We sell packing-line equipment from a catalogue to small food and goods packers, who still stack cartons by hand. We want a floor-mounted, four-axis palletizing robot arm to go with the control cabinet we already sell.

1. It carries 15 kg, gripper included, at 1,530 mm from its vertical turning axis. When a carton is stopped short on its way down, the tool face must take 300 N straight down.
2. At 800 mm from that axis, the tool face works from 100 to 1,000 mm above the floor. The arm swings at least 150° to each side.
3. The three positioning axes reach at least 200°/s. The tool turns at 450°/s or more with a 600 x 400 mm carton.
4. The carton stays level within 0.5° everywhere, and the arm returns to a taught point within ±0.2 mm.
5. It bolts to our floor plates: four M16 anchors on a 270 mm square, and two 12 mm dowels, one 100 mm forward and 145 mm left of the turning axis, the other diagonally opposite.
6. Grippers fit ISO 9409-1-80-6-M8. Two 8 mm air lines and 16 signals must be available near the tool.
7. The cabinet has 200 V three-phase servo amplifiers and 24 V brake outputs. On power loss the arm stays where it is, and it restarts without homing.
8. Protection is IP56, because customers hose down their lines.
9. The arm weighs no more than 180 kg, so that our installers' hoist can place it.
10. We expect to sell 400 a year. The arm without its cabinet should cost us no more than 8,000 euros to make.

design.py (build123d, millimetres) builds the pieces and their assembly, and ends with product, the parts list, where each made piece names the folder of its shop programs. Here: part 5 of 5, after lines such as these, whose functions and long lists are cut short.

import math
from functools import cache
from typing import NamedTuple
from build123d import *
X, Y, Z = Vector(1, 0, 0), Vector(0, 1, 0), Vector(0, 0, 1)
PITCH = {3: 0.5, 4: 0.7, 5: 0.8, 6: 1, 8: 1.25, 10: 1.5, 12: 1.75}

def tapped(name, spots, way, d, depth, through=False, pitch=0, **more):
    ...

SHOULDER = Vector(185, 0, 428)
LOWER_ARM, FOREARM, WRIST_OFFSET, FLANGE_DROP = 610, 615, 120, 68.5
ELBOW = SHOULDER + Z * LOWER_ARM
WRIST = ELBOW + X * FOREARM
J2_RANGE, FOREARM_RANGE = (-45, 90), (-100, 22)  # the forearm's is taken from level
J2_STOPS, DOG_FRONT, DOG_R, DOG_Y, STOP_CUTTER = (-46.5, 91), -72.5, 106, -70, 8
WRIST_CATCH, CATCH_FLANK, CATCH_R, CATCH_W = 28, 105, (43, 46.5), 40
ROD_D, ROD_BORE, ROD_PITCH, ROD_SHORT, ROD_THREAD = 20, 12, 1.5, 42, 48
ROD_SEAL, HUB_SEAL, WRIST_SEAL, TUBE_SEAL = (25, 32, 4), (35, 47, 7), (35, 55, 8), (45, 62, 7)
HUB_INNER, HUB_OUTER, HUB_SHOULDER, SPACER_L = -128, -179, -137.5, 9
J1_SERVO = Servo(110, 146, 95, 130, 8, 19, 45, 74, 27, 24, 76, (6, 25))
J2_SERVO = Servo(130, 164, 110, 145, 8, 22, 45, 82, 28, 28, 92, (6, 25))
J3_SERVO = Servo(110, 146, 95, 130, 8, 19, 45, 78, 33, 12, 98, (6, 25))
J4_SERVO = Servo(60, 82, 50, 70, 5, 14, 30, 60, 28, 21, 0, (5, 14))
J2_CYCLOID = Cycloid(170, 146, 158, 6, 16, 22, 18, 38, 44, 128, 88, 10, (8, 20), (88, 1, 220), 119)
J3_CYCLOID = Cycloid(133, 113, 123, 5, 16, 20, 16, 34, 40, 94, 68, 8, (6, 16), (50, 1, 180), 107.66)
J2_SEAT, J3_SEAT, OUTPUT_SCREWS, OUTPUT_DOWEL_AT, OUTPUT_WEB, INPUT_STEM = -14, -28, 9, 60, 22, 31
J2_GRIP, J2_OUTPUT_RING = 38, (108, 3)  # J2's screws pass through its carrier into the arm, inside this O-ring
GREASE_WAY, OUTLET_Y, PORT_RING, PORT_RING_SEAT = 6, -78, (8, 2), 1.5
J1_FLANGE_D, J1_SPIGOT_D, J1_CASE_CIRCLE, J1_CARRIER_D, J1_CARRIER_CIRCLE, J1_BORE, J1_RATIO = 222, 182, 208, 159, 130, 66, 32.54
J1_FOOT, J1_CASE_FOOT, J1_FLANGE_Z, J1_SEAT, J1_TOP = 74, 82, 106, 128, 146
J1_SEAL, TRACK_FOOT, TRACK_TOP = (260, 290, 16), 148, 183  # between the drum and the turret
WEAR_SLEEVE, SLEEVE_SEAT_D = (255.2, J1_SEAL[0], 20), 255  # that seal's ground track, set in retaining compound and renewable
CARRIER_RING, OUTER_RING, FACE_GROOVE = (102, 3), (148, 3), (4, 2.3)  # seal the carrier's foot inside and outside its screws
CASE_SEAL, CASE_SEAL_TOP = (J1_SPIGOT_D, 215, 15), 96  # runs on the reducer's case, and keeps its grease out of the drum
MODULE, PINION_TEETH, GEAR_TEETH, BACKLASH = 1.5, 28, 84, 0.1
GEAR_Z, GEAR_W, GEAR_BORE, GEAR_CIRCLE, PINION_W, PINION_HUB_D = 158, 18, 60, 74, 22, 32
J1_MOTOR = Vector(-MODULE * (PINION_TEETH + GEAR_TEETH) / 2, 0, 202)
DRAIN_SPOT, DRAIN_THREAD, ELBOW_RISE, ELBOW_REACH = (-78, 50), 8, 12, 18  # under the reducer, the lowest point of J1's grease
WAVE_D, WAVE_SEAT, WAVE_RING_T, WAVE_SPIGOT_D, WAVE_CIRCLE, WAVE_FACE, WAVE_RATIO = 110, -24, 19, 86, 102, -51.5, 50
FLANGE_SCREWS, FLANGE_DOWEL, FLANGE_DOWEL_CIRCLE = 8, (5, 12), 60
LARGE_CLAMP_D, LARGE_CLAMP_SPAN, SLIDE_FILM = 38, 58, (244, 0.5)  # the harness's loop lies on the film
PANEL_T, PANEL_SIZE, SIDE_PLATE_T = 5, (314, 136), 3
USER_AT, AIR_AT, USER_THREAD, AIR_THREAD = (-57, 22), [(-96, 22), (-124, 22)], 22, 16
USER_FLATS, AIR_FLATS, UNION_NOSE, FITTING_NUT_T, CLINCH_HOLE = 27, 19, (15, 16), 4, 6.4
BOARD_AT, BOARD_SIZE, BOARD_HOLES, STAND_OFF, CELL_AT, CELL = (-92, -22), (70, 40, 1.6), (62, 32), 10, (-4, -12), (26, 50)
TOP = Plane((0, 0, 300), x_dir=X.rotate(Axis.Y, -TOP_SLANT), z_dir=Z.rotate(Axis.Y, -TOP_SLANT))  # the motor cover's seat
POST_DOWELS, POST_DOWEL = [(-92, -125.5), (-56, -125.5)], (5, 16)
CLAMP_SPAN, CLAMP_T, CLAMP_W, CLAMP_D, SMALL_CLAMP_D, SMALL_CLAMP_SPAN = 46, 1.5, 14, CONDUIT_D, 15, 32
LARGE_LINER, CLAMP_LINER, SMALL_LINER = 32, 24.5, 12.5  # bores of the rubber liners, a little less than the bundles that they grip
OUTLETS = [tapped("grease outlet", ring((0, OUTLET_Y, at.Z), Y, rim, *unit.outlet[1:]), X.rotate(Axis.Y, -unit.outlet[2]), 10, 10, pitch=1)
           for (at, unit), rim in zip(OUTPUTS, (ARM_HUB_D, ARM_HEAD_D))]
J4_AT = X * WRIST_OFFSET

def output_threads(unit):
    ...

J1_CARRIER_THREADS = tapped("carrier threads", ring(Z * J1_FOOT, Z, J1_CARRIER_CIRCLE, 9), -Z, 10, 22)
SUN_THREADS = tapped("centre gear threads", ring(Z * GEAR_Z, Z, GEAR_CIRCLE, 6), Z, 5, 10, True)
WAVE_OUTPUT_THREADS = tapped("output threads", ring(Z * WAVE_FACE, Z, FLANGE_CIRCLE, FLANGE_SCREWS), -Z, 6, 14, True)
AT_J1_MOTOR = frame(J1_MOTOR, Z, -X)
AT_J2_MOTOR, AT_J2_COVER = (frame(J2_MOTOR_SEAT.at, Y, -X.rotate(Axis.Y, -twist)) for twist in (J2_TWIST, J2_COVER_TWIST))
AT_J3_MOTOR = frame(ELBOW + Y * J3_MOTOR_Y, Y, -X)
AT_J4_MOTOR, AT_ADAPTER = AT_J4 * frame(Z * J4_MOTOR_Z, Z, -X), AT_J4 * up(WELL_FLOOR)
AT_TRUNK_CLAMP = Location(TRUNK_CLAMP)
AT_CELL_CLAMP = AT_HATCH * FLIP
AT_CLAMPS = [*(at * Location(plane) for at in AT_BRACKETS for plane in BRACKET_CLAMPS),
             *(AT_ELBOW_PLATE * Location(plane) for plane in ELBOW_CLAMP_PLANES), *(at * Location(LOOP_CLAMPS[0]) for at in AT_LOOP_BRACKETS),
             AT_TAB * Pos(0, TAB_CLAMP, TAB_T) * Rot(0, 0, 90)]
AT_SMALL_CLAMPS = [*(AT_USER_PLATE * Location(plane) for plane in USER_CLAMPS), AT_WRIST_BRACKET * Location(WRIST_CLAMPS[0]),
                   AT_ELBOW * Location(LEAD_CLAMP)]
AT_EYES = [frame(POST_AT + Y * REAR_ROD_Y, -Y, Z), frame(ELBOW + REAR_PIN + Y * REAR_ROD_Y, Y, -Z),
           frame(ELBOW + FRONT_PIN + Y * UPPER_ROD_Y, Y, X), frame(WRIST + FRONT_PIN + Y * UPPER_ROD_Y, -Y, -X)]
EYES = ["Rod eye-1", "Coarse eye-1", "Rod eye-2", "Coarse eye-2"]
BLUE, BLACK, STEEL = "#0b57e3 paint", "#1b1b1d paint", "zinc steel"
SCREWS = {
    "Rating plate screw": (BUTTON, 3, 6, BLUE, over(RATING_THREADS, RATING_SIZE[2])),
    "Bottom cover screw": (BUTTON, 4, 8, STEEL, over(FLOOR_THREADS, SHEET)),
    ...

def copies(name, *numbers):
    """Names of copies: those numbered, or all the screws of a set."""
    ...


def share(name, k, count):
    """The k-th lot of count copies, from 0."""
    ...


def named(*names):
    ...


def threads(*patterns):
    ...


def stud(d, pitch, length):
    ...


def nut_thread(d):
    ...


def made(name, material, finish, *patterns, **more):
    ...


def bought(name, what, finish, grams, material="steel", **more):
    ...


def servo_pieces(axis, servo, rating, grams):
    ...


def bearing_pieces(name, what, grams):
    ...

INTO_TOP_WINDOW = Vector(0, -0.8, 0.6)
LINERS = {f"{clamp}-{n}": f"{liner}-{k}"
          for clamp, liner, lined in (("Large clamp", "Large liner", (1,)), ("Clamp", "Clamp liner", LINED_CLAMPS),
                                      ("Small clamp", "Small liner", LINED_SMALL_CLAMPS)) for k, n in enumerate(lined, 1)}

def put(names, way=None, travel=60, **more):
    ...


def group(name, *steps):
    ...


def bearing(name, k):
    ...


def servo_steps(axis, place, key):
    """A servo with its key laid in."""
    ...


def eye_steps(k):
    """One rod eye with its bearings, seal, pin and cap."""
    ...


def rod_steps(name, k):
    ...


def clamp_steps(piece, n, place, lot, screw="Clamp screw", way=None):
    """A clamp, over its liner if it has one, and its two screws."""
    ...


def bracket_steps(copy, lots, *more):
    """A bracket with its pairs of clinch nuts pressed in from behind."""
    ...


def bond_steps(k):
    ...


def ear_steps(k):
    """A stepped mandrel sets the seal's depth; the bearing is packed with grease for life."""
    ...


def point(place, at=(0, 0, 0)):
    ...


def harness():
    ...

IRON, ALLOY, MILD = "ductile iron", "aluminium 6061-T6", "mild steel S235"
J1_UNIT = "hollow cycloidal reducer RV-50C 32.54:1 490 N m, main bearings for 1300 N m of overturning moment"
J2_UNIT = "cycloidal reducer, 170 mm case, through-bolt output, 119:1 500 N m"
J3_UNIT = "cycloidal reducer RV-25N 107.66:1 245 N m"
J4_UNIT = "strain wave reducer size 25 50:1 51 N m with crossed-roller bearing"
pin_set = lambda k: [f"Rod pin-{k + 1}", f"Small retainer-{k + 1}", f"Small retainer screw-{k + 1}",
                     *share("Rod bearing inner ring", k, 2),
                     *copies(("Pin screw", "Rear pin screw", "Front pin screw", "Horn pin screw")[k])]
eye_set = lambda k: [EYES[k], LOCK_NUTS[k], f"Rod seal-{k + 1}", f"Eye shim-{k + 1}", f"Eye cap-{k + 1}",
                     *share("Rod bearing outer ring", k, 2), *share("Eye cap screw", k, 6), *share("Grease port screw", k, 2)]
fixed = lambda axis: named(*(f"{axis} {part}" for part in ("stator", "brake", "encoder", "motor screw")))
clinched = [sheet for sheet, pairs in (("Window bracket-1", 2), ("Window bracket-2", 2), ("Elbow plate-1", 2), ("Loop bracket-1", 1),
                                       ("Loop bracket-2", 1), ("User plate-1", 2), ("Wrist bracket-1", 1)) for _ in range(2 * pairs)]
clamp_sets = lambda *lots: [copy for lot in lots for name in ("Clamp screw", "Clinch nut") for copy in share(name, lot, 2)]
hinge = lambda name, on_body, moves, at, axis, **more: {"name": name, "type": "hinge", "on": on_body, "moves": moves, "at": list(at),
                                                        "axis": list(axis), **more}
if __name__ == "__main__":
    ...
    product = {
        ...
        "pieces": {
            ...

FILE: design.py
            **made("Wrist bracket", "steel DC01", BLACK), **made("Elbow plate", "steel DC01", BLACK),
            **made("Loop bracket", "steel DC01", BLACK),
            **made("Bottom cover", "steel DC01", STEEL), **made("Bottom gasket", "rubber NBR", "black rubber"),
            **made("Clamp tab", MILD, BLUE), **made("Side gasket", "foam", "black rubber"),
            **made("J1 gasket", "foam", "black rubber"), **made("J2 gasket", "foam", "black rubber"),  # closed-cell EPDM
            **made("Battery board", "FR4", "green paint"),
            **servo_pieces("J1", J1_SERVO, "1.5 kW", (3300, 1300, 1000, 200)),
            **servo_pieces("J2", J2_SERVO, "2 kW", (4800, 2000, 1400, 300)),
            **servo_pieces("J3", J3_SERVO, "1 kW", (2700, 1100, 900, 200)), **servo_pieces("J4", J4_SERVO, "400 W", (850, 300, 400, 100)),
            **bought("J1 reducer case", J1_UNIT, "steel", 4800),
            **bought("J1 reducer carrier", J1_UNIT, "steel", 9000, threads=threads(J1_CARRIER_THREADS)),
            **bought("J1 reducer input", J1_UNIT, "steel", 850, threads=threads(SUN_THREADS)),
            **bought("J2 reducer case", J2_UNIT, "steel", 2650),
            **bought("J2 reducer carrier", J2_UNIT, "steel", 5000),
            **bought("J2 reducer input", J2_UNIT, "steel", 280),
            **bought("J3 reducer case", J3_UNIT, "steel", 1500),
            **bought("J3 reducer carrier", J3_UNIT, "steel", 2300, threads=threads(output_threads(J3_CYCLOID))),
            **bought("J3 reducer input", J3_UNIT, "steel", 250),
            **bought("Circular spline", J4_UNIT, "blackened steel", 700),
            **bought("Flexspline", J4_UNIT, "blackened steel", 600, threads=threads(WAVE_OUTPUT_THREADS)),
            **bought("Wave generator", J4_UNIT, "steel", 200),
            **bearing_pieces("Gear bearing", "ball bearing 6811 55x72x9", 84),
            **bearing_pieces("Pivot bearing", "angular contact ball bearing 7006 30x55x13, 25 degrees, universally matched", 116),
            **bearing_pieces("Rod bearing", "angular contact ball bearing 7904 20x37x9, 25 degrees, universally matched", 38),
            **{name: {"bought": f"shaft lip seal DIN 3760 {d}x{big}x{wide} NBR", "finish": "black rubber", "material": "rubber NBR",
                      "grams": round(big * wide / 40)}
               for name, (d, big, wide) in (("Tube seal", TUBE_SEAL), ("Hub seal", HUB_SEAL), ("Wrist seal", WRIST_SEAL),
                                            ("Rod seal", ROD_SEAL))},
            **bought("J1 seal", "shaft lip seal with dust lip DIN 3760 AS {}x{}x{} NBR".format(*J1_SEAL), "black rubber", 290, "rubber NBR"),
            **bought("Wear sleeve", "shaft wear sleeve {}x{}x{}, hard-chromed, plunge-ground to Ra 0.4".format(*WEAR_SLEEVE), "chrome", 300),
            **bought("Case seal", "shaft lip seal DIN 3760 A {}x{}x{} NBR".format(*CASE_SEAL), "black rubber", 190, "rubber NBR"),
            **{name: {"bought": f"ORING {inside}x{cord}"} for name, (inside, cord) in (
                ("Carrier O-ring", CARRIER_RING), ("Outer O-ring", OUTER_RING), ("Output O-ring", J2_OUTPUT_RING), ("Outlet O-ring", PORT_RING))},
            **bought("Wave spring", "wave spring washer for a 72 mm bearing seat, 3 waves, 4 high when free", "blackened steel", 3, "spring steel",
                     flexible=True),
            **{name: {"bought": f"ORING {seat - 2 * cord:g}x{cord}"} for name, seat, cord in (
                ("Tube O-ring", J1_BORE, 2), ("J1 O-ring", J1_SPIGOT_D, 2), ("J2 O-ring", J2_CYCLOID.spigot, 2),
                ("J3 O-ring", J3_CYCLOID.spigot, 2),
                ("J4 O-ring", WAVE_SPIGOT_D, 1.5), ("Motor O-ring", J1_SERVO.spigot, 1.5), ("J2 motor O-ring", J2_SERVO.spigot, 1.5))},
            **bought("Key", "parallel key DIN 6885 A 6x6x25", "steel", 7), **bought("J4 key", "parallel key DIN 6885 A 5x5x14", "steel", 3),
            **bought("Lifting eye", "lifting eye bolt DIN 580 M12", "stainless steel 304", 170, threads=stud(12, PITCH[12], 20.5)),
            **bought("Grease plug", "screw plug DIN 906 M10x1", BLUE, 4, threads=stud(10, 1, 8)),
            **bought("Grease nipple", "grease nipple DIN 71412 M6", STEEL, 3, threads=stud(6, PITCH[6], 6)),
            "Lock nut": {"bought": f"ISO4035 M{ROD_D}x{ROD_PITCH}", "finish": BLUE},
            "Coarse nut": {"bought": f"ISO4035 M{ROD_D}", "finish": BLUE},
            **{name: {"bought": f"ISO2338 {d}x{length}"}
               for name, (d, length) in (("Post dowel", POST_DOWEL), ("J2 dowel", J2_CYCLOID.dowel), ("J3 dowel", J3_CYCLOID.dowel),
                                         ("Flange dowel", FLANGE_DOWEL))},
            "Clinch nut": {"bought": "CLINCH M5"}, **bought("Shim", "shim ring DIN 988 45x55x0.5", "steel", 3),
            **bought("Eye shim", "precision shim ring 32x37x0.5", "steel", 1),
            **bought("Earth washer", "serrated lock washer DIN 6798 A 5.3", STEEL, 0.3, "spring steel"),
            **bought("Earth lug", "crimp ring terminal DIN 46234 M5 4 mm2", "nickel", 1, "copper"),
            **bought("Tube bush", "push-on bell-mouth conduit bush 45 x 41", "black plastic", 11, "PA6"),
            **bought("Mouth bush", "push-in bell-mouth conduit bush 58 x 41", "black plastic", 16, "PA6"),
            **bought("Slide film", "self-adhesive nylon slide film, disc 244 x 0.5", "white plastic", 27, "PA6"),
            **bought("Slot liner", "slit oval rubber sleeve grommet 38 x 20", "black rubber", 1, "rubber NBR"),
            **bought("Cell pad", "self-adhesive foam pad 40x14x3", "black rubber", 0.3, "foam"),
            **bought("Cell clamp", "saddle clamp 26 x 28", "stainless steel 304", 17),
            **bought("Drain elbow", "push-in swivel elbow 8 mm M8x1 with its seal", "nickel", 16, "brass", threads=stud(DRAIN_THREAD, 1, 5.5)),
            **bought("Drain union", "bulkhead push-in connector 8 mm M16x1 to M10x1 female, with its panel seal", "nickel", 26, "brass",
                     threads=stud(AIR_THREAD, 1, 12) + threads(tapped("thread", [Z * UNION_NOSE[1]], Z, 10, 9, pitch=1))),
            **bought("Large clamp", "saddle clamp 38 mm", "stainless steel 304", 22),
            **bought("Grommet", "oval rubber grommet 26 x 18 for 2.5 mm sheet", "black rubber", 1, "rubber NBR"),
            **bought("Socket nut", "lock nut M22x1", "nickel", 8, "brass", threads=nut_thread(USER_THREAD)),
            **bought("Union nut", "lock nut M16x1", "nickel", 4, "brass", threads=nut_thread(AIR_THREAD)),
            **bought("Clamp", "saddle clamp 30 mm", "stainless steel 304", 17),
            **bought("Small clamp", "saddle clamp 15 mm", "stainless steel 304", 10),
            **{name: {"bought": f"slit rubber cable sleeve {inside}x{d}x{CLAMP_W}", "finish": "black rubber", "material": "rubber NBR",
                      "grams": grams}
               for name, d, inside, grams in (("Large liner", LARGE_CLAMP_D, LARGE_LINER, 6), ("Clamp liner", CLAMP_D, CLAMP_LINER, 4),
                                              ("Small liner", SMALL_CLAMP_D, SMALL_LINER, 1))},
            **bought("Cable bush", "slit multi-hole cable sealing insert 33 for 8 lines and a 30 mm sleeve, IP66", "black rubber", 7, "rubber NBR"),
            **bought("Strap", "flat saddle clamp 22 x 8", BLUE, 10),
            **bought("Plug", "heavy-duty bulkhead connector size 10B, modular pin insert, 9 contacts 690 V 40 A, 12 contacts 10 A and earth, "
                     "IP66 with its flange seal and hood locked on", "light grey paint", 230, "aluminium"),
            **bought("Encoder plug", "heavy-duty bulkhead connector size 10B, socket insert, 42 contacts 250 V 10 A, "
                     "IP66 with its flange seal and hood locked on", "light grey paint", 210, "aluminium"),
            **bought("User socket", "16-pin keyed circular socket M22x1, potted back, IP66 and IP67 with its panel seal", "nickel", 45, "brass",
                     threads=stud(USER_THREAD, 1, 12)),
            **bought("Air union", "bulkhead push-in union 8 mm M16x1 with its panel seal", "nickel", 26, "brass",
                     threads=stud(AIR_THREAD, 1, 12)),
            **bought("Stand-off", "hexagon spacer M3x10 male-female", "brass", 2, "brass",
                     threads=stud(3, PITCH[3], PANEL_T) + threads(tapped("thread", [Z * STAND_OFF], Z, 3, 7))),
            **bought("Battery", "lithium primary cell ER26500 3.6 V with lead and plug", "white plastic", 55),
            **{name: {"bought": f"{standard} M{d}x{length}", "finish": finish or "blackened steel"}
               for name, (standard, d, length, finish, _) in SCREWS.items()},
        },
        "bodies": {
            "base": ["Base-1"],
            "turret": [*named("Turret", "J1 reducer case", "J1 O-ring", "J1 case screw", "Tube seal", "Motor O-ring", "J2 reducer case",
                              "J2 O-ring", "J2 case screw", "J2 motor O-ring",
                              "J1 cover", "J1 cover screw", "J2 cover", "J2 cover screw", "Side plate", "Side plate screw", "Conduit boss",
                              "Cable bush", "Post", "Post screw",
                              "J1 gasket", "J2 gasket", "Side gasket", "Clamp tab", "Wave spring", "Slot liner", "Wear sleeve"),
                       *copies("Clamp", 8, 9), *copies("Clamp liner", 2, 3), *clamp_sets(7),
                       *share("Long clamp screw", 1, 2), "Loop bracket-2", *share("Loop bracket screw", 1, 2), *copies("Post dowel", 1, 2),
                       *fixed("J1"), *fixed("J2"), *pin_set(0), "Lifting eye-5", "Gear bearing outer ring-2",
                       *copies("Grease plug", 1, 2, 3)],
            "centre gear": [*named("J1 reducer input", "Centre gear", "Centre gear screw"), *copies("Gear bearing inner ring", 1, 2)],
            "J1 rotor": ["J1 rotor-1", "Key-1", "Pinion-1", "Small retainer-5", "Small retainer screw-5"],
            "J2 rotor": ["J2 rotor-1", "Key-2", "J2 reducer input-1", "Input gear screw-1"],
            "lower arm": [*named("Lower arm", "J2 reducer carrier", "J2 output screw", "Shoulder cap", "J3 reducer carrier",
                                 "J3 output screw", "Crank axle", "Inner spacer", "J2 dowel", "J3 dowel", "Output O-ring",
                                 "Large retainer", "Window bracket screw", "Strap screw", "Outlet O-ring", "Loop bracket"),
                          "Large retainer screw-1", *copies("Pivot bearing inner ring", 1, 2), *copies("Grease plug", 4, 6),
                          *copies("Window bracket", 1, 2), *copies("Strap", 1, 2), *copies("Clamp", 1, 2, 3, 4, 7), *clamp_sets(0, 1, 2, 3, 6),
                          *share("Loop bracket screw", 0, 2), "Earth washer-3", "Earth lug-3", "Bonding screw-3", "Clamp liner-1"],
            "forearm": [*named("Forearm", "J3 reducer case", "J3 O-ring", "J3 case screw", "Elbow plate", "Elbow plate screw", "Oval ring",
                               "User plate", "User plate screw", "Wrist shaft", "Wrist sleeve"),
                        *fixed("J3"), "Motor O-ring-2", "Grease plug-5", "User socket-2",
                        *copies("Air union", 3, 4), *copies("Clamp", 5, 6), *copies("Small clamp", 1, 2, 4), *clamp_sets(4, 5, 8, 9),
                        *share("Long clamp screw", 0, 2), "Grommet-1", "Socket nut-2", *copies("Union nut", 3, 4),
                        *copies("Small liner", 1, 2), *copies("Pivot bearing inner ring", 3, 4),
                        *copies("Large retainer", 2, 3), *copies("Large retainer screw", 2, 3)],
            "J3 rotor": ["J3 rotor-1", "Key-3", "J3 reducer input-1", "Input gear screw-2"],
            "wrist": [*named("Wrist housing", "Circular spline", "J4 O-ring", "J4 case screw", "Wrist bracket", "Wrist bracket screw"),
                      *named("Motor adapter", "Adapter screw"), "J4 O-ring-2", *fixed("J4"), *pin_set(3),
                      *copies("Wrist seal", 1, 2), *copies("Pivot bearing outer ring", 3, 4), *copies("Hub cap", 2, 3),
                      *share("Hub cap screw", 1, 6), *share("Hub cap screw", 2, 6),
                      "Small clamp-3", "Small liner-3", *clamp_sets(10), *copies("Shim", 1, 2)],
            "J4 rotor": named("J4 rotor", "J4 key", "Wave generator", "Wave generator screw"),
            "flange": named("Flexspline", "Tool flange", "Flange dowel", "Flange screw"),
            "crank": [*named("Crank", "Hub seal", "Outer spacer", "Grease nipple", "Hub cap"), "Shim-3", *share("Hub cap screw", 0, 6),
                      *copies("Pivot bearing outer ring", 1, 2), *pin_set(1), *pin_set(2)],
            "rear rod": ["Rear rod-1", *eye_set(0), *eye_set(1)],
            "upper rod": ["Upper rod-1", *eye_set(2), *eye_set(3)],
        },
        # The bearing caps, the J4 motor's face and the tool flange are also set in anaerobic flange sealant, which is no join
        "joins": [
            ["Conduit boss-1", "Side plate-1", "weld"], ["Clamp tab-1", "Side plate-1", "weld"],  # TIG, from the inside
            *([f"Clinch nut-{k}", sheet, "press"] for k, sheet in enumerate(clinched, 1)),  # the sheet flows into the shank's undercut
            ["Grommet-1", "User plate-1", "press"],  # it is held by its two lips
            ["Cable bush-1", "Conduit boss-1", "press"], ["Shoulder cap-1", "Lower arm-1", "press"],
            *([f"Post dowel-{k}", "Turret-1", "press"] for k in (1, 2)),  # all dowels are m6, driven into reamed H7 holes
            *([f"{axis} dowel-1", f"{axis} reducer carrier-1", "press"] for axis in ("J2", "J3")),
            ["Oval ring-1", "Forearm-1", "glue"], ["Cell pad-1", "Battery hatch-1", "glue"], ["Battery-1", "Cell clamp-1", "clamp"],
            *([liner, clamp, "clamp"] for clamp, liner in LINERS.items()),
            ["Slide film-1", "Bottom cover-1", "glue"], ["Slot liner-1", "Turret-1", "glue"],
            ["Mouth bush-1", "Cable tube-1", "press"], ["Case seal-1", "Base-1", "press"], ["Wear sleeve-1", "Turret-1", "glue"],
            ["Flange dowel-1", "Flexspline-1", "press"], ["Tube bush-1", "Cable tube-1", "press"], ["J1 seal-1", "Base-1", "press"],
            ["Tube seal-1", "Turret-1", "press"], ["Hub seal-1", "Crank-1", "press"],  # the hub seal's lip points outward, and lets old grease out
            *([f"Gear bearing inner ring-{k}", "J1 reducer input-1", "press"] for k in (1, 2)),
            *([f"Wrist seal-{k}", "Wrist housing-1", "press"] for k in (1, 2)),
            *([f"Rod seal-{k}", EYES[k - 1], "press"] for k in (1, 2, 3, 4)),
        ],
        # The robot works inside a guarded cell. J3 is measured from the lower arm, and reaches its ends only with J2's help: the wrist
        # pivot's range is the forearm's angle from level, which the controller also limits, so that no parallelogram folds flat
        "joints": [
            hinge("J1", "base", "turret", Z * J1_SEAT, Z, range=[-170, 170]),
            hinge("J2", "turret", "lower arm", SHOULDER + Y * J2_SEAT, Y, range=list(J2_RANGE)),
            hinge("J3", "lower arm", "forearm", ELBOW + Y * J3_SEAT, -Y, range=[-75, 105]),
            hinge("wrist pivot", "forearm", "wrist", WRIST, Y, range=list(FOREARM_RANGE)),
            hinge("J4", "wrist", "flange", WRIST + J4_AT + Z * WAVE_FACE, Z, range=[-360, 360]),
            hinge("crank pivot", "lower arm", "crank", ELBOW + Y * (HUB_INNER + HUB_OUTER) / 2, Y),
            hinge("rear rod pivot", "turret", "rear rod", point(AT_EYES[0]), Y),
            hinge("upper rod pivot", "crank", "upper rod", point(AT_EYES[2]), Y),
            hinge("centre gear", "turret", "centre gear", Z * GEAR_Z, Z),
            hinge("J1 rotor", "turret", "J1 rotor", J1_MOTOR, Z),
            hinge("J2 rotor", "turret", "J2 rotor", point(AT_J2_MOTOR), Y),
            hinge("J3 rotor", "forearm", "J3 rotor", point(AT_J3_MOTOR), -Y),
            hinge("J4 rotor", "wrist", "J4 rotor", point(AT_J4_MOTOR), Z),
        ],
        "stops": [*({"joint": "J2", "at": at, "between": ["Lower arm-1", "Turret-1"]} for at in J2_STOPS),
                  {"joint": "wrist pivot", "at": WRIST_CATCH, "between": ["Wrist housing-1", "Forearm-1"]}],
        "loops": [{"between": ["rear rod", "crank"], "at": list(point(AT_EYES[1])), "axis": list(Y)},
                  {"between": ["upper rod", "wrist"], "at": list(point(AT_EYES[3])), "axis": list(Y)}],
        "couples": [
            {"follows": "centre gear", "drive": "J1", "ratio": -J1_RATIO, "between": ["J1 reducer input-1", "J1 reducer carrier-1"],
             "unit": True},
            {"follows": "J1 rotor", "drive": "centre gear", "ratio": -GEAR_TEETH / PINION_TEETH, "between": ["Pinion-1", "Centre gear-1"]},
            {"follows": "J2 rotor", "drive": "J2", "ratio": J2_CYCLOID.ratio, "between": ["J2 reducer input-1", "J2 reducer carrier-1"],
             "unit": True},
            {"follows": "J3 rotor", "drive": "J3", "ratio": -J3_CYCLOID.ratio, "between": ["J3 reducer input-1", "J3 reducer carrier-1"],
             "unit": True},
            {"follows": "J4 rotor", "drive": "J4", "ratio": -WAVE_RATIO, "between": ["Wave generator-1", "Flexspline-1"], "unit": True},
        ],
        # Rated torque is the motor's (4.8, 6.4, 3.2 and 1.27 N m) times the ratio at 78% efficiency, or the reducer's if that is less;
        # peak torque is what the reducer allows for speeding up. At full speed the motors turn 3820, 4660, 4220 and 4580 rpm.
        "drives": [
            {"joint": "J1", "by": ["J1 stator-1", "J1 rotor-1"], "rated": 365, "peak": 1000, "speed": 235, "brake": True},
            {"joint": "J2", "by": ["J2 stator-1", "J2 rotor-1"], "rated": 500, "peak": 1030, "speed": 235, "brake": True},
            {"joint": "J3", "by": ["J3 stator-1", "J3 rotor-1"], "rated": 245, "peak": 600, "speed": 235, "brake": True},
            {"joint": "J4", "by": ["J4 stator-1", "J4 rotor-1"], "rated": 48, "peak": 120, "speed": 550, "brake": True},
        ],
        "tools": [{"on": "Tool flange-1", "at": list(WRIST + J4_AT - Z * FLANGE_DROP), "payload_kg": 15}],
        # Supply, all from the cabinet (220 V mains), whose two-channel stop circuit cuts the drives and lets the brakes fall in:
        #   200 V three-phase from four servo amplifiers, by the plug: J1 9 A (27 peak), J2 12 A (36 peak) and J3 6 A (18 peak) on its nine
        #   40 A contacts, J4 2.8 A (8.5 peak) on three of 10 A; cores of 4 mm2 for J1 and J2, 1.5 mm2 for J3 and 0.75 mm2 for J4; the cabinet
        #   holds the fuses;
        #   24 V, 2.6 A from the cabinet's brake outputs, on eight more 10 A contacts: one pair in each motor's cable;
        #   earth, by the plug: each motor's earth core bonds its link, and two 4 mm2 leads with ring lugs bond the base and the lower arm;
        #   5 V, 0.6 A and serial data from the amplifiers' encoder inputs, by the encoder plug, whose sockets take no motor cable: one 5 mm
        #   cable to each encoder;
        #   3.6 V, 0.2 mA from the lithium cell, through the battery board's fuse and diode to the encoder plug's backup contacts: it keeps the
        #   encoders' turn counts;
        #   16 user signals (24 V, 1 A) and two 8 mm air lines, from the rear plate to the forearm's plate.
        # The white tube drains J1's grease to the rear plate. The upper window's clamps are free for the user's own lines.
        # The last two cables are the sleeves of the shoulder and elbow loops, with the others inside them
        "cables": harness(),
        "order": [
            put("Base-1"), put(copies("Lifting eye", 1, 2, 3, 4) + ["Earth washer-4", "Rating plate-1"], Z, 30),
            put(named("Rating plate screw", "Earth screw"), Z, 10), put(named("Carrier O-ring", "Outer O-ring", "Case seal"), Z, 120),
            put("J1 seal-1", Z, 20),
            group("centre gear", put("J1 reducer input-1"), put("Centre gear-1", Z, 35), put(copies("Centre gear screw"), Z, 30),
                  put(bearing("Gear bearing", 1), -Z, 15), put(bearing("Gear bearing", 2), Z, 15)),
            group("J1 drive", put(named("J1 reducer case", "J1 reducer carrier")), put("J1 O-ring-1", Z, 20), put("@centre gear", Z, 40),
                  put("Wave spring-1", Z, 10)),
            group("turret", put("Turret-1"), put(named("Tube seal", "Wear sleeve"), -Z, 80), put("@J1 drive", -Z, 70),
                  put(copies("J1 case screw"), -Z, 45), put("Lifting eye-5", Z, 40)),
            put("@turret", Z, 120), put(copies("J1 carrier screw"), -Z, 40),
            group("tube", put("Cable tube-1"), put("Tube O-ring-1", Z, 150), put("Mouth bush-1", -Z, 20)), put("@tube", -Z, 215),
            put(copies("Cable tube screw") + ["Drain elbow-1"], -Z, 20), put("Tube bush-1", Z, 20), *bond_steps(0), *bond_steps(1),
            bracket_steps("Loop bracket-2", (7,)), put("@loop bracket-2", Z, 130), put(share("Loop bracket screw", 1, 2), Z, 20),
            *clamp_steps("Clamp", 8, AT_CLAMPS[7], 7),
            group("J1 motor", *servo_steps("J1", AT_J1_MOTOR, "Key-1"), put("Motor O-ring-1", -Z, 50), put("Pinion-1", -Z, 45),
                  put("Small retainer-5", -Z, 10), put("Small retainer screw-5", -Z, 20)),
            put("@J1 motor", Z, 180), put(copies("J1 motor screw") + copies("Grease plug", 1, 2, 3), Z, 30),
            group("J2 reducer", put(named("J2 reducer case", "J2 reducer carrier")), put("J2 O-ring-1", Y, 20), put("J2 dowel-1", -Y, 20)),
            put("@J2 reducer", -Y, 80), put(copies("J2 case screw"), -Y, 45),
            group("lower arm", put("Lower arm-1"), put(named("Output O-ring", "Outlet O-ring"), Y, 20), put("Shoulder cap-1", -Y, 10),
                  put("Grease plug-6", OUTLETS[0].way, 15), put("Grease plug-4", OUTLETS[1].way, 15)),
            put("@lower arm", -Y, 80), put(copies("J2 output screw"), Y, 130),
            group("J2 motor", *servo_steps("J2", AT_J2_MOTOR, "Key-2"), put("J2 motor O-ring-1", -Y, 50), put("J2 reducer input-1", -Y, 45),
                  put("Input gear screw-1", -Y, 50)),
            put("Slot liner-1", Y, 15), put("@J2 motor", Y, 100), put(copies("J2 motor screw"), Y, 30),
            bracket_steps("Window bracket-1", (0, 1)), bracket_steps("Window bracket-2", (2, 3)),
            put("@window bracket-1", -Y, 70), put("@window bracket-2", INTO_TOP_WINDOW, 70),
            put(copies("Window bracket screw"), -Y, 20),
            group("J3 reducer", put(named("J3 reducer case", "J3 reducer carrier")), put("J3 O-ring-1", Y, 20), put("J3 dowel-1", -Y, 20)),
            group("J3 motor", *servo_steps("J3", AT_J3_MOTOR, "Key-3"), put("Motor O-ring-2", -Y, 50), put("J3 reducer input-1", -Y, 45),
                  put("Input gear screw-2", -Y, 50)),
            group("forearm", put("Forearm-1"), put("@J3 reducer", -Y, 70), put(copies("J3 case screw"), -Y, 45), put("@J3 motor", Y, 100),
                  put(copies("J3 motor screw"), Y, 35), put("Grease plug-5", -Z, 15)),
            put("@forearm", Y, 35), put("Crank axle-1", -Y, 20), put(copies("J3 output screw"), -Y, 75),
            group("J4 motor", *servo_steps("J4", AT_J4_MOTOR, "J4 key-1"), put("Motor adapter-1", -Z, 35), put(copies("J4 motor screw"), Z, 30),
                  put("J4 O-ring-2", -Z, 15), put("Wave generator-1", -Z, 25), put("Wave generator screw-1", -Z, 20)),
            group("J4 unit", put(named("Circular spline", "Flexspline")), put("J4 O-ring-1", Z, 10), put("Flange dowel-1", -Z, 15)),
            group("wrist", put("Wrist housing-1"), put("@J4 unit", -Z, 30), put(copies("J4 case screw"), -Z, 35),
                  put("@J4 motor", Z, 190), put(copies("Adapter screw"), Z, 170),
                  put("Tool flange-1", -Z, 15), put(copies("Flange screw"), -Z, 30)),
            put("@wrist", X, 90), put("Wrist shaft-1", -Y, 150), put("Wrist sleeve-1", Y, 40), *ear_steps(0), *ear_steps(1),
            put(copies("Post dowel", 1, 2), Z, 15), put("Post-1", Z, 20), put(copies("Post screw"), Z, 25),
            bracket_steps("Loop bracket-1", (6,)), put("@loop bracket-1", Y, 20), put(share("Loop bracket screw", 0, 2), Y, 20),
            *clamp_steps("Clamp", 7, AT_CLAMPS[6], 6), *bond_steps(2),
            *(step for k, way in enumerate((None, None, INTO_TOP_WINDOW, None)) for step in clamp_steps("Clamp", k + 1, AT_CLAMPS[k], k, way=way)),
            put(copies("Strap", 1, 2), -Y, 15), put(copies("Strap screw"), -Y, 15),
            *map(eye_steps, range(4)), rod_steps("Rear rod", 0), rod_steps("Upper rod", 2),
            put("@rear rod", -Y, 25), put(copies("Pin screw"), Y, 25), put("@upper rod", -Y, 25), put(copies("Horn pin screw"), Y, 30),
            group("crank", put("Crank-1"), put("Hub seal-1", -Y, 55), put(bearing("Pivot bearing", 1), -Y, 55), put("Outer spacer-1", -Y, 40),
                  put("Grease nipple-1", -Z, 15)),
            put("@crank", -Y, 60), put(named("Rear pin screw", "Front pin screw"), -Y, 25), put("Inner spacer-1", -Y, 40),
            put(bearing("Pivot bearing", 2), -Y, 25), put("Large retainer-1", -Y, 15), put("Large retainer screw-1", -Y, 25),
            put("Shim-3", -Y, 15), put("Hub cap-1", -Y, 15), put(share("Hub cap screw", 0, 6), -Y, 20),
            bracket_steps("Elbow plate-1", (4, 5)), put("@elbow plate-1", Z, 15), put(copies("Elbow plate screw"), Z, 20),
            *(step for k in (4, 5) for step in clamp_steps("Clamp", k + 1, AT_CLAMPS[k], k)),
            bracket_steps("User plate-1", (8, 9), put("Grommet-1", Y, 10), put(["User socket-2", *copies("Air union", 3, 4)], Y, 20),
                          put(["Socket nut-2", *copies("Union nut", 3, 4)], -Y, 15)),
            bracket_steps("Wrist bracket-1", (10,)), put("Oval ring-1", Y, 20), put("@user plate-1", Y, 20), put("@wrist bracket-1", Y, 20),
            put(named("User plate screw", "Wrist bracket screw"), Y, 25),
            *(step for k in range(3) for step in clamp_steps("Small clamp", k + 1, AT_SMALL_CLAMPS[k], k + 8)),
            *clamp_steps("Small clamp", 4, AT_SMALL_CLAMPS[3], 0, "Long clamp screw"),
            group("rear plate", put("Connector plate-1"),
                  put(named("Plug", "Encoder plug", "User socket", "Drain union") + copies("Air union", 1, 2), -X, 25),
                  put(copies("Plug screw") + ["Grease plug-7"], -X, 50), put(["Socket nut-1", *copies("Union nut", 1, 2, 5)], X, 15),
                  put(copies("Stand-off", 1, 2, 3, 4), X, 15), put("Battery board-1", X, 10), put(copies("Board screw"), X, 10)),
            *clamp_steps("Large clamp", 1, AT_TRUNK_CLAMP, 2, "Long clamp screw"),
            group("bottom cover", put("Bottom cover-1"), put("Slide film-1", Z, 10)),
            put("Bottom gasket-1", -Z, 15), put("@bottom cover", -Z, 15), put(copies("Bottom cover screw"), -Z, 15),
            put("Gasket-1", -X, 10), put("@rear plate", -X, 40), put(copies("Connector plate screw"), -X, 20),
            group("hatch", put("Battery hatch-1"), put("Cell pad-1", X, 10), put("Battery-1", X, 10), *clamp_steps("Cell clamp", 1, AT_CELL_CLAMP, 11)),
            put("Hatch gasket-1", -X, 10), put("@hatch", -X, 60), put(copies("Hatch screw"), -X, 20),
            group("side plate", put("Side plate-1"), put("Conduit boss-1", -Y, 10), put("Clamp tab-1", Y, 10), put("Cable bush-1", Y, 60),
                  *clamp_steps("Clamp", 9, AT_CLAMPS[8], 1, "Long clamp screw")),
            put("Side gasket-1", -Y, 10), put("@side plate", -Y, 40), put(copies("Side plate screw"), -Y, 20),
            put("J1 gasket-1", TOP.z_dir, 70), put("J1 cover-1", TOP.z_dir, 70), put(copies("J1 cover screw"), TOP.z_dir, 60),
            put("J2 gasket-1", Y, 150), put("J2 cover-1", Y, 150), put(copies("J2 cover screw"), Y, 160),
        ],
        "show": [{"move": {"J1": -70, "J2": 45, "J3": 5}, "seconds": 1.3}, {"move": {"J2": 0, "J3": 5}, "seconds": 0.9},
                 {"move": {"J1": 105, "J2": -20, "J3": -25, "J4": 270}, "seconds": 1.6},
                 {"move": {"J2": 65, "J3": 55, "J4": 360}, "seconds": 1.1},
                 {"move": {"J1": 0, "J2": 0, "J3": 0, "J4": 0}, "seconds": 1.6}],
        "stands": False,
        "mounted": ["Base-1"],
        "spec": {"grams": 155000, "volts": 200, "ip": 56, "mates": [["Tool flange-1", "PCD 80"], ["Base-1", "holes 270"]],
                 "loads": [{"on": "Tool flange-1", "newtons": 300, "way": [0, 0, -1]}]},
    }
